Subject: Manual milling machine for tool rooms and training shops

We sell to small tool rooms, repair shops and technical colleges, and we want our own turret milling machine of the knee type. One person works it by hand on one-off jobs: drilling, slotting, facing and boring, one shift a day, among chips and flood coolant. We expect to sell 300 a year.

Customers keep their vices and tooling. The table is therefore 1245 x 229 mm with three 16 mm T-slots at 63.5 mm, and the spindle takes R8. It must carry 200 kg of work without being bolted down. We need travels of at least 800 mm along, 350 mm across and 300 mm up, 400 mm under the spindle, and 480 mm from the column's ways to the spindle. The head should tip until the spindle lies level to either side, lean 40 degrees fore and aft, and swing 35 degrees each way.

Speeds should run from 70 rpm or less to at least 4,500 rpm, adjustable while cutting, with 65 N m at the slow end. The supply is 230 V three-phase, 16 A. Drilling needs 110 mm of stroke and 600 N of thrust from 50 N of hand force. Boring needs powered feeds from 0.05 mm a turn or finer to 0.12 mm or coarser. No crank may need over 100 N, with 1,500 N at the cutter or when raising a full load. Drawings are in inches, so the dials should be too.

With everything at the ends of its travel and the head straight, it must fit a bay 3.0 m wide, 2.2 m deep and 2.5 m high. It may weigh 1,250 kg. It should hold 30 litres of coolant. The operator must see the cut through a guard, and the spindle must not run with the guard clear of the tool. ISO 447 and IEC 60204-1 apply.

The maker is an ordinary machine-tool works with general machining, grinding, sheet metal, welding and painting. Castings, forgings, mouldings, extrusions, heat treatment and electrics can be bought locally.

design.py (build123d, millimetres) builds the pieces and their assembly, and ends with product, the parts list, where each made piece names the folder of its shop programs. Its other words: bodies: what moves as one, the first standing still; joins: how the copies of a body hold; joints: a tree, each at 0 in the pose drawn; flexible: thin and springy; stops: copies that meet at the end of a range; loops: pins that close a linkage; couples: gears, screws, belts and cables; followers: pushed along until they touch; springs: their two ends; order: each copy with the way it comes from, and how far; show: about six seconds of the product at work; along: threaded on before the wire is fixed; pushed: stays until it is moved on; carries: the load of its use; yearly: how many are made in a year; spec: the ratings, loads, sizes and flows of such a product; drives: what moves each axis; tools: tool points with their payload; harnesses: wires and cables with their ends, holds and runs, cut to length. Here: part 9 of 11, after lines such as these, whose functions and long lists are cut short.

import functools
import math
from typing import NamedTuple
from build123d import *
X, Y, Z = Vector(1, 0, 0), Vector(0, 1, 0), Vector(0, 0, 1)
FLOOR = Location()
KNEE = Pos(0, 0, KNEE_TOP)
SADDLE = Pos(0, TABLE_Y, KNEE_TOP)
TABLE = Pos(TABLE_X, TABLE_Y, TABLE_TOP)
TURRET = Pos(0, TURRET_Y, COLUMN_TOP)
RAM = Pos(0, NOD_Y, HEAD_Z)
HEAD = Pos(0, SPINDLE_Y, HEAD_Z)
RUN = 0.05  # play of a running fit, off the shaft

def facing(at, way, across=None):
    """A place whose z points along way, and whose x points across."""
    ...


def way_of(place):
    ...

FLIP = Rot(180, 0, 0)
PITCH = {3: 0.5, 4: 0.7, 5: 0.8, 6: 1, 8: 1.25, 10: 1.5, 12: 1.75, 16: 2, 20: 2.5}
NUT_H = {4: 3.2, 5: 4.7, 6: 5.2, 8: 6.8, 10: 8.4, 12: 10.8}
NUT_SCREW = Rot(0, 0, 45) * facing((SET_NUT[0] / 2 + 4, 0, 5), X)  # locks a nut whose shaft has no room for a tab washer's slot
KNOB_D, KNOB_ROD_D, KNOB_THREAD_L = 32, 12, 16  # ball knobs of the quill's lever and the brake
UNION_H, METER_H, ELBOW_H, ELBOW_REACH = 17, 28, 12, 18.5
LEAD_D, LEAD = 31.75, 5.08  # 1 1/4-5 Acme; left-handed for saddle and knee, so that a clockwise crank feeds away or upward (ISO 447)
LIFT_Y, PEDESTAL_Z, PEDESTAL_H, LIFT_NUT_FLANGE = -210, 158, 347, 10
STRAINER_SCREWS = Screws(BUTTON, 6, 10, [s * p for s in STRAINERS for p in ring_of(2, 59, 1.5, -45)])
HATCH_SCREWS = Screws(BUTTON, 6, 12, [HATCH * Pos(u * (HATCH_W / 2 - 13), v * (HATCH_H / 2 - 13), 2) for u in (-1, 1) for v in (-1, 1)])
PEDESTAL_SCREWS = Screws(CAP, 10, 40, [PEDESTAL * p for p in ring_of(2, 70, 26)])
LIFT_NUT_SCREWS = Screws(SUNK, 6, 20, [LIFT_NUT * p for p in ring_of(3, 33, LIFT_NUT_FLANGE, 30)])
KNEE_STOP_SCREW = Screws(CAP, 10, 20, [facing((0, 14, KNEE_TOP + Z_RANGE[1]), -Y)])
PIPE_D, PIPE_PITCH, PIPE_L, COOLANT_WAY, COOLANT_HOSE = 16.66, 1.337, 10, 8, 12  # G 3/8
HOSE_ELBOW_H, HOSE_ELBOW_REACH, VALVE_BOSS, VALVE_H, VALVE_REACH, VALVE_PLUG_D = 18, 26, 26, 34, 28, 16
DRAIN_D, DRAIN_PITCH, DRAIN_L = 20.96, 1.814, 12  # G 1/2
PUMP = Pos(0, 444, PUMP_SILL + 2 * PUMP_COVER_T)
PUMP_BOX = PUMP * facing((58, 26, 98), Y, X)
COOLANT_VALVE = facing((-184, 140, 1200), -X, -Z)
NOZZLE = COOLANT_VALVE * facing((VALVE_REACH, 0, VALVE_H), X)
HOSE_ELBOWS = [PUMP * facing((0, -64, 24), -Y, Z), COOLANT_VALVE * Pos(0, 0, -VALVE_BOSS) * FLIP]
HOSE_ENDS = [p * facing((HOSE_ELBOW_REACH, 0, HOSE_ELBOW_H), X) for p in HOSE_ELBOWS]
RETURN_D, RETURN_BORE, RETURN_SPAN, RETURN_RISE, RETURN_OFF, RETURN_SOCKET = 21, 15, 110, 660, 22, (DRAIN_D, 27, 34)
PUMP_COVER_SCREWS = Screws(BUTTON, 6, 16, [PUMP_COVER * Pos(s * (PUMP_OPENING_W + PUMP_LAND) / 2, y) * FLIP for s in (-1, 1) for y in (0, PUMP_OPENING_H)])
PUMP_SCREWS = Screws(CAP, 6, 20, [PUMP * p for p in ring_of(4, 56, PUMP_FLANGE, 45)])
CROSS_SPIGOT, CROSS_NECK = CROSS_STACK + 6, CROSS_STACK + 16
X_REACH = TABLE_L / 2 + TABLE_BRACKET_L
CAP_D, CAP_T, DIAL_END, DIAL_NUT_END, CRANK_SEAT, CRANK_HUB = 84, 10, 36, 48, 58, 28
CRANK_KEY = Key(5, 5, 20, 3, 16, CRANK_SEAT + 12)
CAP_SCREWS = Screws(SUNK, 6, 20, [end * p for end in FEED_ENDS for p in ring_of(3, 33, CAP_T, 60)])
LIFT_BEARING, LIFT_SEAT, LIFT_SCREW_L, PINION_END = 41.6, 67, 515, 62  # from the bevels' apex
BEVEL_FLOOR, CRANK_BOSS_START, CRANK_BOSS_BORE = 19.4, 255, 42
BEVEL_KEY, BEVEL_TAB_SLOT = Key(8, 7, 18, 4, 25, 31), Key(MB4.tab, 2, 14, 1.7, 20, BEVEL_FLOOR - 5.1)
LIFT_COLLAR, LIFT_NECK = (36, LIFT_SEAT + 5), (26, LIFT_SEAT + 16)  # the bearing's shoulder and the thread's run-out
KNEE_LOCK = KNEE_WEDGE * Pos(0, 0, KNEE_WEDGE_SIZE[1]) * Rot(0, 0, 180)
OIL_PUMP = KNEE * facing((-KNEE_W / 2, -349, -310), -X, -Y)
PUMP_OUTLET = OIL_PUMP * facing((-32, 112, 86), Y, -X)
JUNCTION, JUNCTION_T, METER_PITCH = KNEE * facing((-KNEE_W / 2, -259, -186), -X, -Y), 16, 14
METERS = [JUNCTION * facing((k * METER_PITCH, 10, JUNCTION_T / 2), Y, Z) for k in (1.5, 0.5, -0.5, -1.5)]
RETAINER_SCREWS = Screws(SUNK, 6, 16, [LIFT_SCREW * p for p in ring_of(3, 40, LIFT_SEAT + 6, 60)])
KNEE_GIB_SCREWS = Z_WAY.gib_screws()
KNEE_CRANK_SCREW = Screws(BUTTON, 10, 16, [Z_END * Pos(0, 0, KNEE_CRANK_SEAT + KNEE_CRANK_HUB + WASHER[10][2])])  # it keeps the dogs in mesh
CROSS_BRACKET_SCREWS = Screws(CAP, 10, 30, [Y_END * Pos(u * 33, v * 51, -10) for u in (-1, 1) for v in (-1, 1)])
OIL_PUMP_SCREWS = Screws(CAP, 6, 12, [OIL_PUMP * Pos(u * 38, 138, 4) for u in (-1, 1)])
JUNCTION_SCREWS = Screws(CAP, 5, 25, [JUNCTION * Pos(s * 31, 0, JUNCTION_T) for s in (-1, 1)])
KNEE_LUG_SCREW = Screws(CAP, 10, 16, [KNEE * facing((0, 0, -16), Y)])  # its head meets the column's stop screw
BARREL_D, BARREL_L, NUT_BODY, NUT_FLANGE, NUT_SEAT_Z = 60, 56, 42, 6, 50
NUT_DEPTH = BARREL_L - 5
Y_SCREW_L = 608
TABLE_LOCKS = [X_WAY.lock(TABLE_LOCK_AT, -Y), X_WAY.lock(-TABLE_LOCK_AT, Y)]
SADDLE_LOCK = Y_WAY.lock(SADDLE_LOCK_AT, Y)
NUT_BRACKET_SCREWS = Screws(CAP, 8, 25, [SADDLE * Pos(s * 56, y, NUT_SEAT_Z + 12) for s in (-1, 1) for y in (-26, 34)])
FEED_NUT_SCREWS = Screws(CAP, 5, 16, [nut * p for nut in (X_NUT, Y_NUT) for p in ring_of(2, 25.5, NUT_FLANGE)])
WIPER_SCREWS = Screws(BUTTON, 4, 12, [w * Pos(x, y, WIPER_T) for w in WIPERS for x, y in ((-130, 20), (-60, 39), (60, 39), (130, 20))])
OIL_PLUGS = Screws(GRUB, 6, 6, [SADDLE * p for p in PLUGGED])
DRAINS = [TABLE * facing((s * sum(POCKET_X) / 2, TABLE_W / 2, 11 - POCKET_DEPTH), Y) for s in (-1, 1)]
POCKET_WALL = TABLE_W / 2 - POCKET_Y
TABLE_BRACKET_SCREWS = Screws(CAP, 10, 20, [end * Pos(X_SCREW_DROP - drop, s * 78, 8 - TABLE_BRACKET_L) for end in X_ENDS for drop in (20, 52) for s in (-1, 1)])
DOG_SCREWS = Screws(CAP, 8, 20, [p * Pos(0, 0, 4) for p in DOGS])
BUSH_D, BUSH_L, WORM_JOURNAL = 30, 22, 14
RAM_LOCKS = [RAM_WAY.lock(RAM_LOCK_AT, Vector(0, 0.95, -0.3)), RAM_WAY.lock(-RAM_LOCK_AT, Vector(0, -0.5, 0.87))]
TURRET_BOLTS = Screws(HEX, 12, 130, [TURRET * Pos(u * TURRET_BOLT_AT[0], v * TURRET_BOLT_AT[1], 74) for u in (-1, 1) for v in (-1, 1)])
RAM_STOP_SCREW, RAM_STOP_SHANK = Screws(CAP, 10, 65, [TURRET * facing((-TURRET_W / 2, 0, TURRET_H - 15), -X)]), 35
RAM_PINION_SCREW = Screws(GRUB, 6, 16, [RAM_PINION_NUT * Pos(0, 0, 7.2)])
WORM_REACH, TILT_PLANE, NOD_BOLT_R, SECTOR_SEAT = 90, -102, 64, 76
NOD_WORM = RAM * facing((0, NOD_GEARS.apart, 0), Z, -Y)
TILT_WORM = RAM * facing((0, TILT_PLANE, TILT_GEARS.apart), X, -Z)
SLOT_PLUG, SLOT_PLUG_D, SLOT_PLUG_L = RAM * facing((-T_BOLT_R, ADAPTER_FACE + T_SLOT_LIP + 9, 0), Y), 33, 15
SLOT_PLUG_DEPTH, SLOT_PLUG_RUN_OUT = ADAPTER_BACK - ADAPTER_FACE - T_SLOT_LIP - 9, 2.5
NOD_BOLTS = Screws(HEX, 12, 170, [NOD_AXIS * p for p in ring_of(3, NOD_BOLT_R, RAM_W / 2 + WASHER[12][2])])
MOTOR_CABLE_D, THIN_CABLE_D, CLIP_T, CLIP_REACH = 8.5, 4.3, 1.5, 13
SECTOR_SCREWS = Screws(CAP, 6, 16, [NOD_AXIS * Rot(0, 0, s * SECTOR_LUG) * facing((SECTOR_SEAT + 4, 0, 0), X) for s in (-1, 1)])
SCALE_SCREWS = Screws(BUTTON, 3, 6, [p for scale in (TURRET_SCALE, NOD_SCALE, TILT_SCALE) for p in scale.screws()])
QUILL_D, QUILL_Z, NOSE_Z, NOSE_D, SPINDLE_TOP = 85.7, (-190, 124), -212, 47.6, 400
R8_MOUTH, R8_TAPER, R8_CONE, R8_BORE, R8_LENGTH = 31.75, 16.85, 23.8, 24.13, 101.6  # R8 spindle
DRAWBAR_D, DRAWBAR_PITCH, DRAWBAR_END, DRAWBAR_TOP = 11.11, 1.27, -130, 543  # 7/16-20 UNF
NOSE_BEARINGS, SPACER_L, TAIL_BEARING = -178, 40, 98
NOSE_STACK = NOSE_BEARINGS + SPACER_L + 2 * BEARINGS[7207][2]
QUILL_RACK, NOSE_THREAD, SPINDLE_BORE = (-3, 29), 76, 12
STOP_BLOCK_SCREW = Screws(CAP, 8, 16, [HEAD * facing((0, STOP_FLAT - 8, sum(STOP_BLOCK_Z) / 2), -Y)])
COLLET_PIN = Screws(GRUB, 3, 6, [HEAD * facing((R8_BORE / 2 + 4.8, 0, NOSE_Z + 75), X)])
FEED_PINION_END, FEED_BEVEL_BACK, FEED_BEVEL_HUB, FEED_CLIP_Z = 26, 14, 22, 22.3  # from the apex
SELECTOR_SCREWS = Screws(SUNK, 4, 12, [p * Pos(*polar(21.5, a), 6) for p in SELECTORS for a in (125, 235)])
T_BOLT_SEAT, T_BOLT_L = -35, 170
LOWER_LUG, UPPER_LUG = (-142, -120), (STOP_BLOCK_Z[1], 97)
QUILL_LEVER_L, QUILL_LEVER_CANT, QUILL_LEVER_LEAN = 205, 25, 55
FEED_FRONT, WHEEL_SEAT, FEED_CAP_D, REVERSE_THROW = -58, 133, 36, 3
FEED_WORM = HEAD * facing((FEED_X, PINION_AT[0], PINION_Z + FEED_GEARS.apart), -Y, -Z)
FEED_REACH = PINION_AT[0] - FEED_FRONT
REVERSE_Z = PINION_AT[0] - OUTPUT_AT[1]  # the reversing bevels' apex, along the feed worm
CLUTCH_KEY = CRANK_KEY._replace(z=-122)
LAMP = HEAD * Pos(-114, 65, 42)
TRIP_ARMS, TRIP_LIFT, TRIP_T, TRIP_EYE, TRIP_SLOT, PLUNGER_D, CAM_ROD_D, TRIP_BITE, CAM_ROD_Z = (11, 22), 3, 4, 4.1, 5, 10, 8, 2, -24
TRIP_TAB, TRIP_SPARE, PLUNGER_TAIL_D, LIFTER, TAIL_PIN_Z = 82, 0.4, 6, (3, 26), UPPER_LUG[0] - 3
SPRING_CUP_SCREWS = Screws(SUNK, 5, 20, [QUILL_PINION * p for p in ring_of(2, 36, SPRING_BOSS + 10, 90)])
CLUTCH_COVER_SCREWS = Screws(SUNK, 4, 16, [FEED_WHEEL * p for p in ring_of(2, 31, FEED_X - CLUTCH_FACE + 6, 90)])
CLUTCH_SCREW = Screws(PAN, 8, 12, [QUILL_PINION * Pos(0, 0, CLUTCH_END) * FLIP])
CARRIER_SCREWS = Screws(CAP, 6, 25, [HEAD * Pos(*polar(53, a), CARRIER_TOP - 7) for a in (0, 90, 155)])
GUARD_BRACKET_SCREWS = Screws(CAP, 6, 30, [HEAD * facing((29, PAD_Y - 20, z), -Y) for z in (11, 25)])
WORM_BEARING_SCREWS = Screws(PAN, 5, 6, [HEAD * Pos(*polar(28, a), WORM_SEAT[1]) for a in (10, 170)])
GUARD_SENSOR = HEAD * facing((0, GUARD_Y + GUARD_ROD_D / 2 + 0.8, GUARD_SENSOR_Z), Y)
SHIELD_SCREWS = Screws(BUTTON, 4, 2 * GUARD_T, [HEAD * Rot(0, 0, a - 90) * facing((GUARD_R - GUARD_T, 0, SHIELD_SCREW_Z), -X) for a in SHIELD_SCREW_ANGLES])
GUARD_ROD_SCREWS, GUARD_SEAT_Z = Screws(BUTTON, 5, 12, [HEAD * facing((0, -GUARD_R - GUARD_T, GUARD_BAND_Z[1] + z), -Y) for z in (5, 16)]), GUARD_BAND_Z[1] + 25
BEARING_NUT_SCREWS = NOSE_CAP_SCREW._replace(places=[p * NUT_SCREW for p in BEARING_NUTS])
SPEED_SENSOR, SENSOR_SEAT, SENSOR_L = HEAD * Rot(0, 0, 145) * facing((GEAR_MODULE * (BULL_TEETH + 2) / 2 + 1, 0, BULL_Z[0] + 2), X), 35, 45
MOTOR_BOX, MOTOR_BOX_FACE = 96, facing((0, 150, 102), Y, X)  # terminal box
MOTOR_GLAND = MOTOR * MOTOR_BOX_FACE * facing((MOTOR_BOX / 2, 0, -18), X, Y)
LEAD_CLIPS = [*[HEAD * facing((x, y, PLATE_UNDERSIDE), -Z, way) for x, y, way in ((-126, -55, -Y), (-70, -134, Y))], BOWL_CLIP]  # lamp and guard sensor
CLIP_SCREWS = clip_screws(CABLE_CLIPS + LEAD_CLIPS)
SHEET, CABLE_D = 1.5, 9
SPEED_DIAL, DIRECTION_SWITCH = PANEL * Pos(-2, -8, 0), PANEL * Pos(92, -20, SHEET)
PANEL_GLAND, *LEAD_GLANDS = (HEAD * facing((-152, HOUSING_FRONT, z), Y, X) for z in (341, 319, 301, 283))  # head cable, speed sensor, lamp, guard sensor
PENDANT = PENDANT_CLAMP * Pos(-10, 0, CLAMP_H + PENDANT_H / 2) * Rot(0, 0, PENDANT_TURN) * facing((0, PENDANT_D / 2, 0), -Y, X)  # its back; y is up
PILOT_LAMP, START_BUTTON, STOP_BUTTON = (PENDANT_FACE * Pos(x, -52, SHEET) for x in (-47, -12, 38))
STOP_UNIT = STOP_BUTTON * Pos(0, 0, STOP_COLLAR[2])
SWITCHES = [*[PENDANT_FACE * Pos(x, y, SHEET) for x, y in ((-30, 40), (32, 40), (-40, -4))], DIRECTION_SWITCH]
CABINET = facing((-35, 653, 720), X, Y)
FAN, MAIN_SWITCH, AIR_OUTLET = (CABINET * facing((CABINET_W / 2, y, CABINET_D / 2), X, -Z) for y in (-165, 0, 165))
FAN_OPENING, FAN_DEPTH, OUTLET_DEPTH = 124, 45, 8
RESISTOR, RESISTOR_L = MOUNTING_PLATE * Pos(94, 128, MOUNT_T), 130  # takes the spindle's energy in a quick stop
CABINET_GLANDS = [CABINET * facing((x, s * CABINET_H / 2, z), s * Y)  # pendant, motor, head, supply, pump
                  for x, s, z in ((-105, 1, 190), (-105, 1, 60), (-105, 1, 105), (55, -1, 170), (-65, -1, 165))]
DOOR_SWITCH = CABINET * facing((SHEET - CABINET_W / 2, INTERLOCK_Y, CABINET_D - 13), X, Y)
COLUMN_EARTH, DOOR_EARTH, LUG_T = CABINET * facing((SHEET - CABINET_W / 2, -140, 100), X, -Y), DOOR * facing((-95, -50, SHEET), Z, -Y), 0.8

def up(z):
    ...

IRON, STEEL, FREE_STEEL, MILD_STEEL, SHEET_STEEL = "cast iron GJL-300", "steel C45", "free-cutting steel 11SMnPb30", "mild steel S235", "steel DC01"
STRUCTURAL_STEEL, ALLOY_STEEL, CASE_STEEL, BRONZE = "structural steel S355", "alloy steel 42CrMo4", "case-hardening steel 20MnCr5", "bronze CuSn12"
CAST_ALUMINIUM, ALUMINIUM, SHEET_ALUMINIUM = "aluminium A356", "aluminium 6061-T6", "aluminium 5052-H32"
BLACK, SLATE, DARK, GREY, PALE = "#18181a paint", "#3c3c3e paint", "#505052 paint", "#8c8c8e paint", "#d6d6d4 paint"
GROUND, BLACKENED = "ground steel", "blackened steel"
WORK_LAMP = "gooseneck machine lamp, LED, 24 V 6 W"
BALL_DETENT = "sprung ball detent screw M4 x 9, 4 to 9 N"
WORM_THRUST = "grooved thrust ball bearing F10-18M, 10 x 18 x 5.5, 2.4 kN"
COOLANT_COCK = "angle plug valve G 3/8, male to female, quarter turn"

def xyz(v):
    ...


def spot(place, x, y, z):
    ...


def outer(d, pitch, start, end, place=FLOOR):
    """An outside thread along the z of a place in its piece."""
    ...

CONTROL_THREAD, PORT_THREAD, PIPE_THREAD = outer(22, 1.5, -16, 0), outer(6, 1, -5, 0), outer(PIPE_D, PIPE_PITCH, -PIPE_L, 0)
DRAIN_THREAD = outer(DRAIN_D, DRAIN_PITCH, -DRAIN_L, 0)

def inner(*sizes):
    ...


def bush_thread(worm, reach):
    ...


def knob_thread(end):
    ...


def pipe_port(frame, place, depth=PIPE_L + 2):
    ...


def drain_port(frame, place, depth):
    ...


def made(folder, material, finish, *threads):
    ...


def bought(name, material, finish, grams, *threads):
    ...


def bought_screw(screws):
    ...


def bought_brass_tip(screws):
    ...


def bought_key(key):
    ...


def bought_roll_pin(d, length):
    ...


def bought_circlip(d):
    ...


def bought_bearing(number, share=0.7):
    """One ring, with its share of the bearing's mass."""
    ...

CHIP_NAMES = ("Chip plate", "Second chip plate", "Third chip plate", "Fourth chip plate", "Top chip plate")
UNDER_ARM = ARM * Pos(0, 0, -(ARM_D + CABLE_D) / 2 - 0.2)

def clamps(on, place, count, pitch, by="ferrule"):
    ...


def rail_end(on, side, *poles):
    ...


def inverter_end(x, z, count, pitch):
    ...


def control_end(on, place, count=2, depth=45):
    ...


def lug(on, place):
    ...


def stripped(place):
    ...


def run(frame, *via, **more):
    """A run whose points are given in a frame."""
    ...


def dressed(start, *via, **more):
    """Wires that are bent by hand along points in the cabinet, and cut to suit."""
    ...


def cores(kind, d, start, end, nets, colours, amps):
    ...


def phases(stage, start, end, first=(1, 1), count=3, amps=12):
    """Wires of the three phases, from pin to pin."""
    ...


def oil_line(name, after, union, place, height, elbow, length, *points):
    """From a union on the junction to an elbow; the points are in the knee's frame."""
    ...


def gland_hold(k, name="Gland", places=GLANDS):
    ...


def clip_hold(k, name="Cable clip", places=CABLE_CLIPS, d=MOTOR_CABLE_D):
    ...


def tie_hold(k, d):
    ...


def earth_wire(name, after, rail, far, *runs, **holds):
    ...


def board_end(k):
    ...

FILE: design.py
def head_lead(name, k, on, place, nets, amps, *way):
    """The lead that a unit comes with runs through the panel's k-th small gland to the board."""
    colours, inside = ("brown", "blue", "black"), LEAD_GLANDS[k - 1] * FLIP * Pos(0, 0, 10)
    holds = {"gland": gland_hold(k, "Lead gland", LEAD_GLANDS), **{f"c{n}": clip_hold(n, "Lead clip", LEAD_CLIPS, THIN_CABLE_D) for n in (1, 2, 3) if f"c{n}" in way}}
    level = (HEAD.inverse() * inside).position.Z
    return {"name": name, "after": "Clip screw-10", "holds": holds,
            "ends": {"unit": clamps(on, place, len(nets), 1, "lead"), "jacket": {**stripped(inside), "body": "head"}, "board": board_end(k + 1)},
            "runs": [run(HEAD, "unit", *way, "gland", 19, "jacket"), run(HEAD, "jacket", 185, (-100, -168, level), (-30, -172, level), "board")],
            "cables": [cores(f"{len(nets)}x0.25 cable", THIN_CABLE_D, "unit", "jacket", nets, colours, amps)],
            "wires": [[net, f"jacket.{pin}", f"board.{pin}", f"0.25 mm2 {colours[pin - 1]}", amps] for pin, net in enumerate(nets, 1)]}


def arm_tie(x):
    return {"tie": "Pendant arm-1", "at": spot(UNDER_ARM, x, 0, 0), "along": [-1, 0, 0]}


OIL_LINES = [
    oil_line("Oil feed", "Oil elbow-5", "Oil union-1", JUNCTION * Pos(0, 0, JUNCTION_T), UNION_H, 5, 75),
    oil_line("Knee oil", "Oil elbow-5", "Metering unit-4", METERS[3], METER_H, 4, 245, (-172, -190, -112)),
    oil_line("Way oil", "Oil elbow-3", "Metering unit-3", METERS[2], METER_H, 3, 385, (-265, -190, -90)),
    oil_line("Table oil", "Oil elbow-3", "Metering unit-2", METERS[1], METER_H, 2, 385, (-285, -235, -90)),
    oil_line("Nut oil", "Oil elbow-3", "Metering unit-1", METERS[0], METER_H, 1, 375, (-275, -290, -110)),
]

COOLANT_LINE = {
    "name": "Coolant", "after": "Hose elbow-2",
    "ends": {end: {"on": f"Hose elbow-{k}", "by": "fitting", "at": xyz(p.position), "out": xyz(way_of(p))} for k, (end, p) in enumerate(zip(("pump", "valve"), HOSE_ENDS), 1)},
    "runs": [["pump", 990, "valve"]],
    "cables": [{"kind": f"PU hose {COOLANT_HOSE}x{COOLANT_WAY}", "d": COOLANT_HOSE, "from": "pump", "to": "valve"}],
}

# Supplies: 230 V three-phase, 16 A, by the mains cable to main switch, breaker, contactor and inverter; 24 V DC, 2.5 A, from the rail supply behind the control breaker.
# Spindle motor: from the inverter, by the motor cable. Filter fan: 24 V, straight from the supply.
# Safety relay: fed through the door switch, terminal 3, and the braking resistor's thermostat; if either opens, the contactor drops and takes the mains off the inverter.
# It watches both contacts of the emergency stop, terminals 5 and 10, and the guard sensor, terminal 12.
# If one opens, READY falls at once and the inverter brakes the spindle into its resistor; 3 s later COIL falls, with the contactor and the inverter's enable.
# It stays off, as after a power cut, until the start button is pressed with the run switch at stop and the contactor's mirror contact closed, terminal 11.
# READY, terminal 6, feeds the pilot lamp, the run switch (the inverter's run input, terminal 7) and the coolant switch (the pump relay's coil, terminal 9).
# Coolant pump: 230 V, 0.7 A, from the control breaker through the pump relay, by the pump cable. Lamp switch: terminal 8.
# Terminals 1 and 2 give 24 V to the display board, which feeds speed sensor, lamp and guard sensor.
# Speed dial and direction switch: by the head cable, straight to the inverter's inputs.
EARTH_WIRE, EARTH_WIRE_D, CONTROL_WIRE = "2.5 mm2 green-yellow", 3.7, "0.75 mm2 blue"
MAINS_COLOURS = ("brown", "black", "grey", "green-yellow")
PENDANT_NETS = ("DOOR", "0V", "STOP", "READY", "RUN", "LAMP", "COOLANT", "STOP2", "START")
LINE_CLAMPS, LOAD_CLAMPS = (MAIN_SWITCH * Pos(0, y, -60) * FLIP for y in (-12, 12))

POWER_WIRING = {
    "name": "Power", "after": "Rear wall screw-1",
    "ends": {"switch": clamps("Main switch-1", LOAD_CLAMPS, 3, 12), "breaker in": rail_end("Breaker-1", 1, 1, 2, 3), "breaker out": rail_end("Breaker-1", -1, 1, 2, 3),
             "contactor in": rail_end("Contactor-1", -1, 3, 4, 5), "contactor out": rail_end("Contactor-1", 1, 3, 4, 5), "drive": inverter_end(30, 95, 3, 9),
             "control in": rail_end("Control breaker-1", -1, 1, 2), "control out": rail_end("Control breaker-1", 1, 1, 2), "supply": rail_end("Power supply-1", 1, 5, 6),
             "relay": rail_end("Pump relay-1", 1, 2, 3)},
    "runs": [dressed("switch", (52, 20, 95), (60, 25, 60), "breaker in"), dressed("breaker out", (42, -136, 45), "contactor in"),
             dressed("contactor in", (-5, -130, 62), "control in"), dressed("contactor out", "drive"), dressed("control out", (-42, 18, 60), "supply"),
             dressed("supply", (-72, 20, 52), "relay")],
    "wires": [*phases(1, "switch", "breaker in"), *phases(2, "breaker out", "contactor in", (1, 3)), *phases(2, "contactor in", "control in", (3, 1), 2, 1.3),
              *phases(3, "contactor out", "drive", (3, 1)), *phases(4, "control out", "supply", (1, 5), 2, 1.3), *phases(4, "supply", "relay", (5, 2), 2, 0.7)],
}

RESISTOR_WIRING = {
    "name": "Resistor", "after": "Rear wall screw-1",
    "ends": {"resistor": clamps("Brake resistor-1", RESISTOR * facing((0, -RESISTOR_L / 2, 13), -Y, X), 2, 8, "lead"), "drive": inverter_end(55, 68, 2, 9)},
    "runs": [dressed("resistor", (85, 22, 55), "drive")],
    "wires": [[net, f"resistor.{k}", f"drive.{k}", "1.5 mm2 black", 5.5] for k, net in enumerate(("DC+", "BRAKE"), 1)],
}

CONTROL_WIRING = {
    "name": "Control", "after": "Rear wall screw-1",
    "ends": {"supply": rail_end("Power supply-1", -1, 1, 2, 3, 4, 5, 6), "coil": rail_end("Contactor-1", -1, 1, 2), "return": rail_end("Contactor-1", 1, 1, 2),
             "drive": inverter_end(0, 135, 3, 4), "fan": clamps("Filter fan-1", FAN * Pos(0, 0, -FAN_DEPTH) * FLIP, 2, 3, "lead"),
             "door": clamps("Door switch-1", DOOR_SWITCH * facing((0, -7, 7), -Y, X), 2, 3, "lead"), "relay coil": rail_end("Pump relay-1", -1), "relay return": rail_end("Pump relay-1", 1),
             "thermostat": clamps("Brake resistor-1", RESISTOR * facing((-14, -RESISTOR_L / 2, 13), -Y, X), 2, 3, "lead"),
             "safety": rail_end("Safety relay-1", 1, *range(1, 9)), **{f"t{k}": rail_end(f"Terminal-{k}", 1) for k in (1, 2, 3, 4, 5, 6, 7, 9, 10, 11, 12)}},
    "holds": {"left": {"at": spot(CABINET, -58, -135, 110), "along": xyz(Y)}, "right": {"at": spot(CABINET, -30, -135, 110), "along": xyz(Y)},
              "upper": {"at": spot(CABINET, -10, 8, 125), "along": xyz(Z)}},
    "runs": [dressed("supply", "left"), dressed("left", "right", cover="ties"), dressed("right", (-15, -100, 125), "upper", cover="ties"),
             *[dressed("left", f"t{k}") for k in (1, 2, 3, 4)], *[dressed("right", f"t{k}") for k in (5, 6, 7, 9, 10, 11, 12)],
             dressed("right", "coil"), dressed("right", (25, -118, 100), "safety"), dressed("right", (40, -135, 132), "fan"), dressed("upper", "return"), dressed("upper", "drive"),
             dressed("left", (-90, -130, 182), "door"), dressed("left", "relay coil"), dressed("upper", (-102, 0, 125), "relay return"),
             dressed("upper", (70, 5, 110), "thermostat")],
    "wires": [[net, start, end, CONTROL_WIRE, 0.5] for net, start, end in (
        ("+24V", "supply.1", "t1.1"), ("+24V", "supply.2", "door.1"), ("DOOR", "door.2", "t3.1"), ("+24V", "supply.3", "fan.1"), ("0V", "supply.4", "t2.1"), ("0V", "supply.5", "t4.1"),
        ("0V", "supply.6", "fan.2"), ("0V", "supply.6", "return.1"), ("0V", "return.1", "drive.1"),
        ("DOOR", "t3.1", "thermostat.1"), ("HEALTHY", "thermostat.2", "safety.1"),
        ("0V", "t4.1", "safety.2"), ("STOP", "t5.1", "safety.3"), ("STOP2", "t10.1", "safety.4"), ("GUARD", "t12.1", "safety.5"),
        ("START", "t11.1", "coil.2"), ("RESET", "return.2", "safety.6"), ("READY", "safety.7", "t6.1"), ("COIL", "safety.8", "coil.1"), ("COIL", "coil.1", "drive.3"),
        ("RUN", "t7.1", "drive.2"), ("COOLANT", "t9.1", "relay coil.1"), ("0V", "drive.1", "relay return.1"))],
}

EARTH_WIRING = [
    earth_wire("Supply earth", "Rear wall screw-1", rail_end("Earth terminal-1", 1), rail_end("Power supply-1", 1), dressed("rail", (-20, -130, 22), (-120, -120, 30), (-120, 10, 60), "far")),
    earth_wire("Drive earth", "Rear wall screw-1", rail_end("Earth terminal-2", 1), inverter_end(60, 15, 1, 0), dressed("rail", (15, -130, 22), (104, -115, 30), (104, 10, 30), "far")),
    earth_wire("Column earth", "Earth nut-1", rail_end("Earth terminal-1", -1), lug("Column earth stud-1", COLUMN_EARTH * Pos(0, 0, NUT_H[5])),
               dressed("rail", (-25, -236, 25), (-120, -225, 60), "far")),
    earth_wire("Door earth", "Earth nut-1", rail_end("Earth terminal-2", -1), lug("Door earth stud-1", DOOR_EARTH * Pos(0, 0, NUT_H[5])),
               dressed("rail", (1, -241, 60), (0, -242, 185), "floor"), run(CABINET, "floor", 238, (115, -200, 195), "door", 50, "far"),
               floor=tie_hold(5, EARTH_WIRE_D), door={**tie_hold(6, EARTH_WIRE_D), "after": "@door"}),
]

MAINS_CABLE = {
    "name": "Mains", "after": "Cabinet screw-4",
    "ends": {"site": {"by": "open", "at": spot(CABINET, 55, 30 - CABINET.position.Z, 170), "out": xyz(Z)}, "jacket": stripped(CABINET * facing((55, -180, 170), Y)),
             "switch": clamps("Main switch-1", LINE_CLAMPS, 3, 12), "earth": rail_end("Earth terminal-3", 1)},
    "holds": {"gland": gland_hold(5)},
    "runs": [["site", 433, "gland", 79, "jacket"], dressed("jacket", (48, -50, 130), "switch"), dressed("jacket", (40, -90, 175), (5, -140, 140), (3, -143, 80), "earth")],
    "cables": [cores("4x2.5 cable", CABLE_D, "site", "jacket", ("L1", "L2", "L3", "PE"), MAINS_COLOURS, 12)],
    "wires": [*phases("", "jacket", "switch"), ["PE", "jacket.4", "earth.1", EARTH_WIRE]],
}

PENDANT_CABLE = {
    "name": "Pendant", "after": "Cabinet screw-4",
    "ends": {"box": {**stripped(PENDANT * facing((57, -70, 19), Y)), "body": "pendant"}, "jacket": stripped(CABINET * facing((-105, -170, 150), -Y)),
             "pilot": control_end("Pilot lamp-1", PILOT_LAMP, depth=40), "start": control_end("Start button-1", START_BUTTON), "stop": control_end("Stop button-1", STOP_UNIT, 4),
             "lamp": control_end("Switch-1", SWITCHES[0]), "coolant": control_end("Switch-2", SWITCHES[1]), "run": control_end("Switch-3", SWITCHES[2], 4),
             **{f"t{k}": rail_end(f"Terminal-{k}", -1) for k in range(3, 12)}},
    "holds": {"g1": gland_hold(1), "tie1": arm_tie(160), "tie2": arm_tie(62), "g2": gland_hold(2), "tie3": tie_hold(1, CABLE_D), "tie4": tie_hold(2, CABLE_D),
              "fan-out": {"at": spot(CABINET, -42, -232, 85), "along": xyz(-X)}},
    "runs": [["box", 23, "g1", 245, [470, 130, 1303], "tie1", 100, "tie2", 695, [215, 130, 1255], [198, 205, 1125], [192, 380, 1075], "g2", 147, "tie3", 149, "tie4", 149, "jacket"],
             *[["box", length, name] for name, length in (("pilot", 165), ("start", 135), ("stop", 115), ("lamp", 180), ("coolant", 155), ("run", 165))],
             dressed("jacket", "fan-out", cover="ties"), *[dressed("fan-out", f"t{k}") for k in range(3, 12)]],
    "cables": [cores("9x0.75 cable", CABLE_D, "box", "jacket", PENDANT_NETS, ("red", "blue", "white", "brown", "green", "grey", "pink", "violet", "yellow"), 0.5)],
    "wires": [[net, start, end, CONTROL_WIRE, 0.5] for net, start, end in (
        *[(net, f"jacket.{k}", f"t{k + 2}.1") for k, net in enumerate(PENDANT_NETS, 1)],
        ("DOOR", "box.1", "stop.1"), ("DOOR", "stop.1", "lamp.1"), ("DOOR", "lamp.1", "stop.3"), ("DOOR", "stop.3", "run.3"), ("0V", "box.2", "pilot.2"),
        ("STOP", "box.3", "stop.2"), ("STOP2", "box.8", "stop.4"), ("IDLE", "run.4", "start.1"), ("START", "box.9", "start.2"),
        ("READY", "box.4", "pilot.1"), ("READY", "pilot.1", "run.1"), ("READY", "run.1", "coolant.1"),
        ("RUN", "box.5", "run.2"), ("LAMP", "box.6", "lamp.2"), ("COOLANT", "box.7", "coolant.2"))],
}

MOTOR_CABLE = {
    "name": "Motor", "after": "Cabinet screw-4",
    "ends": {"box": clamps("Motor-1", MOTOR_GLAND * Pos(0, 0, SHEET - MOTOR_BOX), 4, 8), "jacket": stripped(CABINET * facing((-128, 70, 60), -Y)), "drive": inverter_end(-40, 95, 4, 9)},
    "holds": {"g8": gland_hold(8), **{f"c{k}": clip_hold(k) for k in (1, 2, 3)}, "g3": gland_hold(3), "tie": tie_hold(3, MOTOR_CABLE_D)},
    "runs": [["box", 99, "g8", 860, [-230, 60, 1800], "c1", 150, "c2", 150, "c3", 720, [-115, 600, 1480], [-80, 680, 1300], "g3", 147, "tie", 50, "jacket"],
             dressed("jacket", (-85, 10, 100), "drive")],
    "cables": [cores("4x1.5 screened cable", MOTOR_CABLE_D, "box", "jacket", ("U", "V", "W", "PE"), MAINS_COLOURS, 8.4)],
    "wires": [[net, f"jacket.{k}", f"drive.{k}", f"1.5 mm2 {MAINS_COLOURS[k - 1]}", 8.4 * (net != "PE")] for k, net in enumerate(("U", "V", "W", "PE"), 1)],
}

PUMP_NETS, PUMP_COLOURS = ("5L1", "5L2", "PE"), ("brown", "black", "green-yellow")
PUMP_CABLE = {
    "name": "Pump", "after": "Cabinet screw-4",
    "ends": {"box": clamps("Coolant pump-1", PUMP_BOX, 3, 2, "lead"), "jacket": stripped(CABINET_GLANDS[4] * FLIP * up(30)),
             "relay": rail_end("Pump relay-1", -1, 2, 3), "earth": rail_end("Earth terminal-3", -1)},
    "holds": {"g7": gland_hold(7), "g6": gland_hold(6)},
    "runs": [["box", 89, "g7", 230, [95, 625, 345], "g6", 39, "jacket"], dressed("jacket", (-75, -185, 140), (-93, -140, 55), "relay"),
             dressed("jacket", (-40, -190, 150), (14, -236, 80), "earth")],
    "cables": [cores("3x1.5 cable", MOTOR_CABLE_D, "box", "jacket", PUMP_NETS, PUMP_COLOURS, 0.7)],
    "wires": [[net, f"jacket.{k}", end, f"1.5 mm2 {colour}", 0.7 * (net != "PE")] for k, (net, colour, end) in enumerate(zip(PUMP_NETS, PUMP_COLOURS, ("relay.2", "relay.3", "earth.1")), 1)],
}

HEAD_NETS = ("+24V", "0V", "LAMP", "GUARD", "+10V", "SPEED", "COMMON", "FORWARD", "REVERSE")
HEAD_COLOURS = ("red", "blue", "grey", "violet", "pink", "green", "white", "brown", "yellow")
HEAD_CABLE = {
    "name": "Head", "after": "Cabinet screw-4",
    "ends": {"box": {**stripped(PANEL_GLAND * FLIP * Pos(0, 0, 10)), "body": "head"}, "jacket": stripped(CABINET * facing((-128, 45, 110), -Y)), "board": board_end(1),
             "dial": clamps("Potentiometer-1", SPEED_DIAL * Pos(0, -19, -3) * FLIP, 3, 5, "solder"), "switch": clamps("Switch-4", DIRECTION_SWITCH * facing((0, 10, -32), Y, Z), 3, 6),
             "drive": inverter_end(-42, 135, 5, 4), "t8": rail_end("Terminal-8", 1), **{f"t{k}": rail_end(f"Terminal-{k}", -1) for k in (1, 2, 12)}},
    "holds": {"g9": gland_hold(9), **{f"c{k}": clip_hold(k) for k in (4, 5, 6, 7)}, "g4": gland_hold(4), "tie": tie_hold(4, MOTOR_CABLE_D),
              "fork": {"at": spot(HEAD, -60, -168, 338), "along": xyz(X), "body": "head"}, "fan-out": {"at": spot(CABINET, -98, -215, 45), "along": xyz(-Z)}},
    "runs": [["box", 19, "g9", 422, "c7", 700, [-250, -20, 1700], "c4", 201, "c5", 201, "c6", 780, [-108, 610, 1510], [-55, 710, 1320], "g4", 147, "tie", 75, "jacket"],
             run(HEAD, "box", 105, (-100, -168, 341), "fork"), run(HEAD, "fork", 85, (-30, -172, 338), "board"),
             run(HEAD, "fork", 135, (-10, -165, 315), "dial"), run(HEAD, "fork", 170, (40, -165, 335), "switch"),
             dressed("jacket", (-85, 5, 145), "drive"), dressed("jacket", (-118, -60, 70), "fan-out", cover="ties"), dressed("jacket", (-85, -115, 140), (-36, -150, 90), "t8"),
             *[dressed("fan-out", f"t{k}") for k in (1, 2)], dressed("fan-out", (-60, -242, 20), "t12")],
    "cables": [cores("9x0.5 screened cable", MOTOR_CABLE_D, "box", "jacket", HEAD_NETS, HEAD_COLOURS, 0.3)],
    "wires": [*[[net, f"{strip}.{k}", end, f"0.5 mm2 {colour}", 0.3] for strip, ends in (
        ("box", ["board.1", "board.2", "board.3", "board.4", "dial.1", "dial.2", "dial.3", "switch.1", "switch.3"]),
        ("jacket", ["t1.1", "t2.1", "t8.1", "t12.1", *[f"drive.{pin}" for pin in range(1, 6)]])) for k, (net, colour, end) in enumerate(zip(HEAD_NETS, HEAD_COLOURS, ends), 1)],
        ["+24V", "board.1", "switch.2", "0.25 mm2 red", 0.1]],
}

HEAD_LEADS = [
    head_lead("Speed sensor", 1, "Speed sensor-1", SPEED_SENSOR * Pos(0, 0, SENSOR_L), ("+24V", "0V", "PULSE"), 0.02, 295, (-140, 75, 250), (-150, -20, 305)),
    head_lead("Lamp", 2, "Lamp neck-1", LAMP * Pos(-7, 0, 10), ("LAMP", "0V"), 0.25, 260, (-128, 10, 180), (-110, -45, 225), "c1", 135, (-158, -60, 270)),
    head_lead("Guard sensor", 3, "Guard sensor-1", GUARD_SENSOR * Pos(0, 0, 20), ("+24V", "0V", "GUARD"), 0.02,
              165, (-25, -97, 5), "c3", 155, (-38, -130, 215), "c2", 170, (-135, -110, 240), (-155, -92, 265)),
]

product = {
    "name": "Turret knee milling machine, 9 x 49 inch table",
    "yearly": 300,
    "pieces": {
        "Column": made("column", IRON, BLACK, pipe_port(FLOOR, COOLANT_VALVE, VALVE_BOSS)),
        "Core plug": bought("push-in blanking plug 26", "rubber NBR", "black rubber", 5),
        "Hatch": made("hatch", SHEET_STEEL, BLACK),
        "Hatch screw": bought_screw(HATCH_SCREWS),
        "Strainer": made("strainer", SHEET_STEEL, BLACK),
        "Strainer screw": bought_screw(STRAINER_SCREWS),
        "Pedestal": made("pedestal", IRON, GREY),
        "Pedestal screw": bought_screw(PEDESTAL_SCREWS),
        "Elevating nut": made("elevating_nut", BRONZE, "bronze", inner(LEAD_D, LEAD, -65, LIFT_NUT_FLANGE)),
        "Elevating nut screw": bought_screw(LIFT_NUT_SCREWS),
        "Grease nipple": bought("grease nipple DIN 71412 A M6", MILD_STEEL, "zinc steel", 2.5, PORT_THREAD),
        "Knee stop screw": bought_screw(KNEE_STOP_SCREW),
        "Pump cover": made("pump_cover", "galvanised steel DX51D", "zinc steel"),
        "Pump cover screw": bought_screw(PUMP_COVER_SCREWS),
        "Coolant pump": bought("immersion coolant pump, 180 deep, 20 l/min at 2 m, 230 V single-phase 90 W, with thermal cut-out", "aluminium", DARK, 4500, pipe_port(PUMP, HOSE_ELBOWS[0])),
        "M6 cap screw": bought_screw(PUMP_SCREWS),
        "Coolant pump nut": {"bought": "ISO4032 M6", "finish": "zinc steel"},
        "Hose elbow": bought("push-in elbow R 3/8, for a 12 mm tube", "brass C360", "brass", 75, PIPE_THREAD),
        "Return hose": bought("wire-reinforced PVC coolant hose 21 x 15, 1400 long, with two swivel elbows G 1/2", "PVC", "black plastic", 560,
                              *[outer(DRAIN_D, DRAIN_PITCH, -DRAIN_L, 0, Pos(s * RETURN_SPAN / 2, 0)) for s in (-1, 1)]),
        "Return socket": bought("weld-on pipe socket G 1/2, 34 long", MILD_STEEL, BLACK, 60, inner(DRAIN_D, DRAIN_PITCH, 0, RETURN_SOCKET[2])),
        "Coolant valve": bought(COOLANT_COCK, "brass C360", "chrome", 150, PIPE_THREAD, pipe_port(COOLANT_VALVE, NOZZLE)),
        "Valve plug": bought(COOLANT_COCK, "brass C360", "chrome", 75),
        "Nozzle": bought("ball-jointed coolant hose 1/2 in, G 3/8, 840 long, round nozzle", "acetal (POM)", "black plastic", 200, PIPE_THREAD),
        "Knee": made("knee", IRON, GREY, inner(10, 1.5, 6, 50, KNEE.inverse() * KNEE_LOCK)),
        "Knee gib": made("knee_gib", IRON, GROUND),
        "Gib screw": bought_screw(KNEE_GIB_SCREWS),
        "Knee lug screw": bought_screw(KNEE_LUG_SCREW),
        "Knee wiper": made("knee_wiper", "rubber NBR", "black rubber"),
        "Knee plunger": made("knee_plunger", "brass C360", "brass"),
        "Knee wedge": made("knee_wedge", STEEL, "steel"),
        "Knee lock screw": made("knee_lock_screw", ALLOY_STEEL, "chrome", outer(10, 1.5, 0, 42)),
        "Knee lock handle": made("knee_lock_handle", FREE_STEEL, "chrome"),
        "Elevating bearing outer ring": bought_bearing(3305),
        "Elevating bearing inner ring": bought_bearing(3305, 0.3),
        "Bearing retainer": made("bearing_retainer", STEEL, BLACKENED),
        "Retainer screw": bought_screw(RETAINER_SCREWS),
        "Elevating screw": made("elevating_screw", STEEL, "steel", outer(LEAD_D, LEAD, LIFT_NECK[1], LIFT_SCREW_L), outer(20, 1, 10, BEVEL_FLOOR)),
        "Bevel key": bought_key(BEVEL_KEY),
        "Bevel wheel": made("bevel_wheel", STEEL, "steel"),
        "Bevel tab washer": bought("tab washer DIN 5406 MB4", MILD_STEEL, "steel", 3.5),
        "Bevel nut": bought("lock nut KM4 M20 x 1", STEEL, "steel", 19, inner(20, 1, 0, 6)),
        "Bevel pinion": made("bevel_pinion", STEEL, "steel"),
        "Bevel pin": bought_roll_pin(5, 30),
        "Elevating shaft": made("elevating_shaft", STEEL, "steel"),
        "Pinion bearing outer ring": bought_bearing(6004),
        "Pinion bearing inner ring": bought_bearing(6004),
        "Crank clutch": made("crank_clutch", STEEL, BLACKENED),
        "Knee crank": made("knee_crank", "ductile iron", "chrome"),
        "Knee crank washer": {"bought": "ISO7089 M10", "finish": "zinc steel"},
        "Knee crank screw": bought_screw(KNEE_CRANK_SCREW),
        **{name: made(name.lower().replace(" ", "_"), "stainless steel 304", "stainless steel") for name in CHIP_NAMES},
        "Oil pump": bought("one-shot hand oil pump, 8 ml a stroke, 1 l tank", "aluminium", BLACK, 1100, inner(6, 1, -6.5, 0, OIL_PUMP.inverse() * PUMP_OUTLET)),
        "Oil pump screw": bought_screw(OIL_PUMP_SCREWS),
        "Oil junction": bought("lubrication junction, four outlets M6", "aluminium", "aluminium", 55, inner(6, 1, 9.5, JUNCTION_T),
                               *[inner(6, 1, -6.5, 0, JUNCTION.inverse() * p) for p in METERS]),
        "Junction screw": bought_screw(JUNCTION_SCREWS),
        "Oil union": bought("straight push-in fitting M6, for a 4 mm tube", "brass C360", "brass", 8, PORT_THREAD),
        "Metering unit": bought("oil metering unit with check valve, M6, for a 4 mm tube", "brass C360", "brass", 15, PORT_THREAD),
        "Oil elbow": bought("push-in elbow M6, for a 4 mm tube", "brass C360", "brass", 7, PORT_THREAD),
        "Oil plug": bought_screw(OIL_PLUGS),
        "Cross bracket": made("cross_bracket", IRON, BLACK),
        "Cross bracket screw": bought_screw(CROSS_BRACKET_SCREWS),
        "Cross screw": made("cross_screw", STEEL, "steel", outer(LEAD_D, LEAD, -Y_SCREW_L, -CROSS_NECK)),
        "Cross inner spacer": made("cross_inner_spacer", STEEL, GROUND),
        "Cross outer spacer": made("cross_outer_spacer", STEEL, GROUND),
        "Saddle": made("saddle", IRON, PALE, *[inner(10, 1.5, -3, 26, SADDLE.inverse() * p) for p in (*TABLE_LOCKS, SADDLE_LOCK)]),
        "Saddle gib": made("saddle_gib", IRON, GROUND),
        "Table gib": made("table_gib", IRON, GROUND),
        "Wiper": made("wiper", "rubber NBR", "black rubber"),
        "Wiper screw": bought_screw(WIPER_SCREWS),
        "Nut bracket": made("nut_bracket", IRON, "cast iron"),
        "Table nut": made("table_nut", BRONZE, "bronze", inner(LEAD_D, LEAD, -NUT_DEPTH, NUT_FLANGE)),
        "Cross nut": made("cross_nut", BRONZE, "bronze", inner(LEAD_D, LEAD, -NUT_DEPTH, NUT_FLANGE)),
        "Oil wick": bought("round felt wick 4 x 4.5", "felt", "white felt", 0.02),
        "Feed nut screw": bought_screw(FEED_NUT_SCREWS),
        "M8 cap screw": bought_screw(NUT_BRACKET_SCREWS),
        "Table stop": made("table_stop", MILD_STEEL, "chrome"),
        "Saddle lock screw": made("saddle_lock_screw", ALLOY_STEEL, "chrome", outer(10, 1.5, 1, 85)),
        "Table": made("table", IRON, GROUND, *[drain_port(TABLE, p, POCKET_WALL) for p in DRAINS]),
        "Drain plug": bought("taper pipe plug DIN 906 R 1/2", MILD_STEEL, "zinc steel", 27, DRAIN_THREAD),
        "Table bracket": made("table_bracket", IRON, DARK),
        "Table bracket screw": bought_screw(TABLE_BRACKET_SCREWS),
        "Stop dog": made("stop_dog", FREE_STEEL, BLACKENED),
        "Dog nut": bought("T-slot nut DIN 508 M8 x 10", STEEL, BLACKENED, 12, inner(8, 1.25, -16, -4)),
        "Dog screw": bought_screw(DOG_SCREWS),
        "Table screw": made("table_screw", STEEL, "steel", outer(LEAD_D, LEAD, 60 - X_REACH, X_REACH - 60)),
        "Feed bearing outer ring": bought_bearing(6204),
        "Feed bearing inner ring": bought_bearing(6204),
        "Seat shim": bought("shim ring DIN 988 37 x 47 x 1", MILD_STEEL, "steel", 5.1),
        "Dial shim": bought("shim ring DIN 988 20 x 28 x 0.5", MILD_STEEL, "steel", 1.2),
        "Bearing cap": made("bearing_cap", FREE_STEEL, "chrome"),
        "Bearing cap screw": bought_screw(CAP_SCREWS),
        "Dial holder": made("dial_holder", FREE_STEEL, "steel", outer(32, 1.5, DIAL_END, DIAL_NUT_END)),
        "Dial": made("dial", FREE_STEEL, "chrome"),
        "Dial nut": made("dial_nut", FREE_STEEL, BLACKENED, inner(32, 1.5, DIAL_END, DIAL_NUT_END)),
        "Crank key": bought_key(CRANK_KEY),
        "Ball crank": made("ball_crank", FREE_STEEL, "chrome"),
        "Crank nut": {"bought": "DIN1587 M12", "finish": "chrome"},
        "Crank grip": made("crank_grip", FREE_STEEL, "chrome"),
        "Turret": made("turret", IRON, BLACK, *[inner(10, 1.5, -3, 26, TURRET.inverse() * p) for p in RAM_LOCKS]),
        "Spider": made("spider", "ductile iron", "cast iron"),
        "Turret bolt": bought_screw(TURRET_BOLTS),
        "Washer": {"bought": "ISO7089 M12", "finish": BLACKENED},
        "Turret scale": made("turret_scale", SHEET_ALUMINIUM, "aluminium"),
        "Ram gib": made("ram_gib", IRON, GROUND),
        "Ram stop screw": bought_screw(RAM_STOP_SCREW),
        "Ram pinion": made("ram_pinion", STEEL, "steel"),
        "Ram pinion screw": bought_screw(RAM_PINION_SCREW),
        "Ram pinion nut": {"bought": "ISO4032 M6", "finish": BLACKENED},
        "Lock plunger": made("lock_plunger", "brass C360", "brass"),
        "Lock screw": made("lock_screw", STEEL, "chrome", outer(10, 1.5, 1, 35)),
        "Lock handle": made("lock_handle", FREE_STEEL, "chrome"),
        "Short handle": made("short_handle", FREE_STEEL, "chrome"),
        "Ram": made("ram", IRON, DARK, bush_thread(RAM.inverse() * NOD_WORM, WORM_REACH)),
        "Ram rack": made("ram_rack", STEEL, "steel"),
        "Cable clip": bought("nylon cable clip 8.5, for M5", "PA6", "black plastic", 1),
        "Lead clip": bought("nylon cable clip 4.3, for M5", "PA6", "black plastic", 0.7),
        "Clip screw": bought_screw(CLIP_SCREWS),
        "Pivot pin": made("pivot_pin", STEEL, BLACKENED),
        "Nod bolt": bought_screw(NOD_BOLTS),
        "Nod scale": made("nod_scale", SHEET_ALUMINIUM, "aluminium"),
        "Adapter": made("adapter", IRON, DARK, bush_thread(RAM.inverse() * TILT_WORM, WORM_REACH), inner(SLOT_PLUG_D, 1.5, 0, SLOT_PLUG_DEPTH, RAM.inverse() * SLOT_PLUG)),
        "Nod sector": made("nod_sector", "ductile iron GJS-600", "steel"),
        "Sector screw": bought_screw(SECTOR_SCREWS),
        "Tilt scale": made("tilt_scale", SHEET_ALUMINIUM, "aluminium"),
        "Zero plate": made("zero_plate", SHEET_ALUMINIUM, "aluminium"),
        "Slot plug": bought("hexagon socket screw plug M33 x 1.5, 15 long", MILD_STEEL, BLACKENED, 80, outer(SLOT_PLUG_D, 1.5, -SLOT_PLUG_L, 0)),
        "Scale screw": bought_screw(SCALE_SCREWS),
        "Setting worm": made("setting_worm", STEEL, "steel"),
        "Worm bush": made("worm_bush", FREE_STEEL, BLACKENED, outer(BUSH_D, 1.5, -BUSH_L, 0)),

        "Quill housing": made("quill_housing", IRON, GREY, inner(FEED_CAP_D, 1.5, REVERSE_Z + 10, FEED_REACH, HEAD.inverse() * FEED_WORM)),
        "Tilt wheel": made("tilt_wheel", ALLOY_STEEL, "steel"),
        "Tilt dowel": {"bought": "ISO2338 8x24"},
        "T-bolt": bought("T-slot bolt DIN 787 M12 x 14 x 170", ALLOY_STEEL, BLACKENED, 180, outer(12, 1.75, T_BOLT_L - 60, T_BOLT_L)),
        "Head nut": {"bought": "ISO4032 M12", "finish": BLACKENED},
        "Depth screw": made("depth_screw", FREE_STEEL, BLACKENED, outer(12, 1, LOWER_LUG[1] + 4, UPPER_LUG[0] - 2)),
        "Depth screw clip": bought_circlip(12),
        "Oiler": bought("press-in ball oiler DIN 3410 F 6", "brass C360", "brass", 1.2),
        "Oil pipe": made("oil_pipe", "brass C360", "brass"),
        "Worm wick": bought("round felt wick 3 x 15", "felt", "white felt", 0.04),
        "Stop nut": made("stop_nut", FREE_STEEL, "chrome", inner(12, 1, 0, 18)),
        "Stop lock nut": made("stop_lock_nut", FREE_STEEL, "chrome", inner(12, 1, 0, 10)),
        "Depth scale": made("depth_scale", SHEET_ALUMINIUM, "aluminium"),
        "Front lock sleeve": made("front_lock_sleeve", "brass C360", "brass"),
        "Rear lock sleeve": made("rear_lock_sleeve", "brass C360", "brass", inner(10, 1.5, 2, 34)),
        "Quill lock screw": made("quill_lock_screw", STEEL, "chrome", outer(10, 1.5, 1, 38)),
        "Quill": made("quill", STEEL, "chrome", inner(NOSE_THREAD, 1.5, QUILL_Z[0], NOSE_BEARINGS)),
        "Quill skirt": {**made("quill_skirt", "stainless spring steel 301", "stainless steel"), "flexible": True},
        "Skirt pin": bought_roll_pin(3, 8),
        "Quill felt": made("quill_felt", "felt", "white felt"),
        "Nose cap": made("nose_cap", STEEL, BLACKENED, outer(NOSE_THREAD, 1.5, QUILL_Z[0] + 2, NOSE_BEARINGS - 2.5)),
        "Stop block": made("stop_block", STEEL, "steel"),
        "Stop block screw": bought_screw(STOP_BLOCK_SCREW),
        "Lifter pin": bought_roll_pin(*LIFTER),
        "Spindle": made("spindle", CASE_STEEL, GROUND, outer(35, 1.5, NOSE_STACK, NOSE_STACK + 14)),
        "Nose bearing outer ring": bought_bearing(7207),
        "Nose bearing inner ring": bought_bearing(7207, 0.3),
        "Outer spacer": made("outer_spacer", STEEL, GROUND),
        "Inner spacer": made("inner_spacer", STEEL, GROUND),
        "Bearing nut": bought("slotted lock nut M35 x 1.5, tapped M4 for a radial locking screw", STEEL, "steel", 70, inner(35, 1.5, 0, 9), inner(4, 0.7, -4, 4.5, NUT_SCREW)),
        "Locking screw": bought_brass_tip(BEARING_NUT_SCREWS),
        "Tail bearing outer ring": bought_bearing(6206),
        "Tail bearing inner ring": bought_bearing(6206),
        "Collet pin": bought_screw(COLLET_PIN),
        "Collet": bought("R8 collet, 1/2 in", "spring steel", GROUND, 270, inner(DRAWBAR_D, DRAWBAR_PITCH, 76, R8_LENGTH)),
        "Drawbar": made("drawbar", ALLOY_STEEL, "steel", outer(DRAWBAR_D, DRAWBAR_PITCH, DRAWBAR_END, DRAWBAR_END + 35)),
        "Drawbar head": made("drawbar_head", ALLOY_STEEL, "steel"),
        "Drawbar pin": bought_roll_pin(5, 22),
        "Quill pinion": made("quill_pinion", ALLOY_STEEL, "steel"),
        "Clock spring": {**bought("clock spring, strip 25 x 0.7 x 1710, 0.54 N m a turn, wound up 3.2 turns", "spring steel", BLACKENED, 235), "flexible": True},
        "Spring cup": made("spring_cup", FREE_STEEL, BLACKENED),
        "Spring cup screw": bought_screw(SPRING_CUP_SCREWS),
        "Lever hub": made("lever_hub", FREE_STEEL, "chrome"),
        "Hub pin": bought_roll_pin(5, 40),
        "Lever boss": made("lever_boss", FREE_STEEL, "chrome"),
        "Drive pin": {"bought": "ISO2338 6x16"},
        "Boss spring": made("boss_spring", "spring steel", "steel"),
        "Quill lever": made("quill_lever", STEEL, "chrome", knob_thread(Pos(0, 0, QUILL_LEVER_L))),
        "Ball knob": bought("polished aluminium ball knob 32, tapped M12", ALUMINIUM, "aluminium", 40, inner(KNOB_ROD_D, PITCH[KNOB_ROD_D], -KNOB_THREAD_L, 2)),
        "Feed wheel": made("feed_wheel", BRONZE, "bronze"),
        "Clutch key": bought_key(CLUTCH_KEY),
        "Feed clutch": made("feed_clutch", STEEL, "steel"),
        "Overload spring": made("overload_spring", "spring steel", "steel"),
        "Clutch ring": made("clutch_ring", BRONZE, "bronze"),
        "Clutch clip": bought_circlip(25),
        "Clutch screw": bought_screw(CLUTCH_SCREW),
        "Clutch cover": made("clutch_cover", ALUMINIUM, GREY),
        "Feed cover screw": bought_screw(CLUTCH_COVER_SCREWS),
        "Feed worm": made("feed_worm", STEEL, "steel"),
        "Thrust bearing outer ring": bought(WORM_THRUST, "bearing steel 100Cr6", GROUND, 3.5),
        "Thrust bearing inner ring": bought(WORM_THRUST, "bearing steel 100Cr6", GROUND, 2),
        "Handwheel": made("handwheel", ALUMINIUM, "aluminium"),
        "Reverse detent": bought(BALL_DETENT, STEEL, BLACKENED, 0.7, outer(4, 0.7, 0, 9)),
        "Handwheel detent": bought(BALL_DETENT, STEEL, BLACKENED, 0.7, outer(4, 0.7, 0, 9)),
        "Detent ball": bought(BALL_DETENT, STEEL, "steel", 0.06),
        "Clutch lever": made("clutch_lever", MILD_STEEL, BLACKENED),
        "Fork pin": {"bought": "ISO2338 6x12"},
        "Lever pivot": bought("shoulder screw ISO 7379 6 x 16, M5", ALLOY_STEEL, BLACKENED, 7.5, outer(5, 0.8, -9.5, 0)),
        "Cam rod": made("cam_rod", STEEL, BLACKENED),
        "Cam rod spring": made("cam_rod_spring", "spring steel", "steel"),
        "Cam rod clip": bought_circlip(CAM_ROD_D),
        "Trip plunger": made("trip_plunger", STEEL, "steel"),
        "Plunger spring": made("plunger_spring", "spring steel", "steel"),
        "Trip lever": made("trip_lever", MILD_STEEL, BLACKENED),
        "Trip pin": bought_roll_pin(4, 36),
        "Feed carrier": made("feed_carrier", IRON, "cast iron"),
        "Long M6 cap screw": bought_screw(CARRIER_SCREWS),
        "Take-off worm": made("take_off_worm", ALLOY_STEEL, "steel"),
        "Take-off clip": bought_circlip(35),
        "Worm bearing outer ring": bought_bearing(6807),
        "Worm bearing inner ring": bought_bearing(6807, 0.3),
        "Worm bearing screw": bought_screw(WORM_BEARING_SCREWS),
        "Take-off wheel": made("take_off_wheel", BRONZE, "bronze"),
        "Take-off shaft": made("take_off_shaft", STEEL, "steel"),
        "Take-off bush": bought("sintered bronze bush 6 x 10 x 10", "sintered bronze", "bronze", 3.4),
        "Engage fork": made("engage_fork", BRONZE, "bronze"),
        "Fork rod": {"bought": "ISO2338 6x70"},
        "Feed pinion": made("feed_pinion", STEEL, "steel"),
        "Feed pinion pin": bought_roll_pin(3, 16),
        "Input shaft": made("input_shaft", STEEL, "steel"),
        "Output shaft": made("output_shaft", STEEL, "steel"),
        "Output bearing outer ring": bought_bearing(6000),
        "Output bearing inner ring": bought_bearing(6000),
        "Small change gear": made("small_change_gear", STEEL, "steel"),
        "Middle change gear": made("middle_change_gear", STEEL, "steel"),
        "Large change gear": made("large_change_gear", STEEL, "steel"),
        "Gear spacer": made("gear_spacer", FREE_STEEL, "steel"),
        "Rate fork": made("rate_fork", BRONZE, "bronze"),
        "Reverse bevel": made("reverse_bevel", STEEL, "steel"),
        "Reverse clutch": made("reverse_clutch", STEEL, "steel"),
        "Reverse pin": bought_roll_pin(3, 18),
        "Reverse rod": made("reverse_rod", FREE_STEEL, BLACKENED),
        "Feed worm clip": bought_circlip(14),
        "Feed cap": made("feed_cap", BRONZE, "bronze", outer(FEED_CAP_D, 1.5, FEED_BEVEL_BACK + RUN, FEED_REACH - REVERSE_Z)),
        "Feed cover": made("feed_cover", ALUMINIUM, GREY),
        "Selector plate": made("selector_plate", FREE_STEEL, "chrome"),
        "Selector screw": bought_screw(SELECTOR_SCREWS),
        "Range shaft": made("range_shaft", STEEL, "steel"),
        "Engage shaft": made("engage_shaft", STEEL, "steel"),
        "Rate shaft": made("rate_shaft", STEEL, "steel"),
        "Selector lever": made("selector_lever", MILD_STEEL, "chrome"),
        "Selector pin": bought_roll_pin(4, 20),
        "Index plunger": bought("index plunger M8, pin 4", STEEL, BLACKENED, 6, outer(8, 1.25, 7, 18)),
        "Index knob": bought("index plunger M8, pin 4", STEEL, "chrome", 16),
        "Guard bracket": made("guard_bracket", ALUMINIUM, DARK, inner(8, 1, 0, 7, HEAD.inverse() * GUARD_SENSOR)),
        "Guard bracket screw": bought_screw(GUARD_BRACKET_SCREWS),
        "Guard thumb screw": bought("knurled thumb screw M6 x 15, dog point", STEEL, BLACKENED, 22, outer(6, 1, 3, 15)),
        "Guard sensor": bought("inductive proximity sensor M8 x 20, PNP, range 1.5, 24 V, with lead", "stainless steel 303", "stainless steel", 6, outer(8, 1, 0, 18)),
        "Sensor nut": bought("thin nut M8 x 1", "stainless steel 303", "stainless steel", 3, inner(8, 1, 0, 4)),
        "Guard rod": made("guard_rod", STRUCTURAL_STEEL, BLACKENED),
        "Guard band": made("guard_band", STRUCTURAL_STEEL, DARK),
        "Button screw": bought_screw(GUARD_ROD_SCREWS),
        "Shield": made("shield", "PC", "clear"),
        "Shield screw": bought_screw(SHIELD_SCREWS),
        "Lamp neck": bought(WORK_LAMP, MILD_STEEL, DARK, 150, outer(10, 1.5, 0, 12, facing((0, 0, 0), X))),
        "Lamp head": bought(WORK_LAMP, "aluminium", DARK, 260),
        "Lamp lens": bought(WORK_LAMP, "glass", "clear", 40),
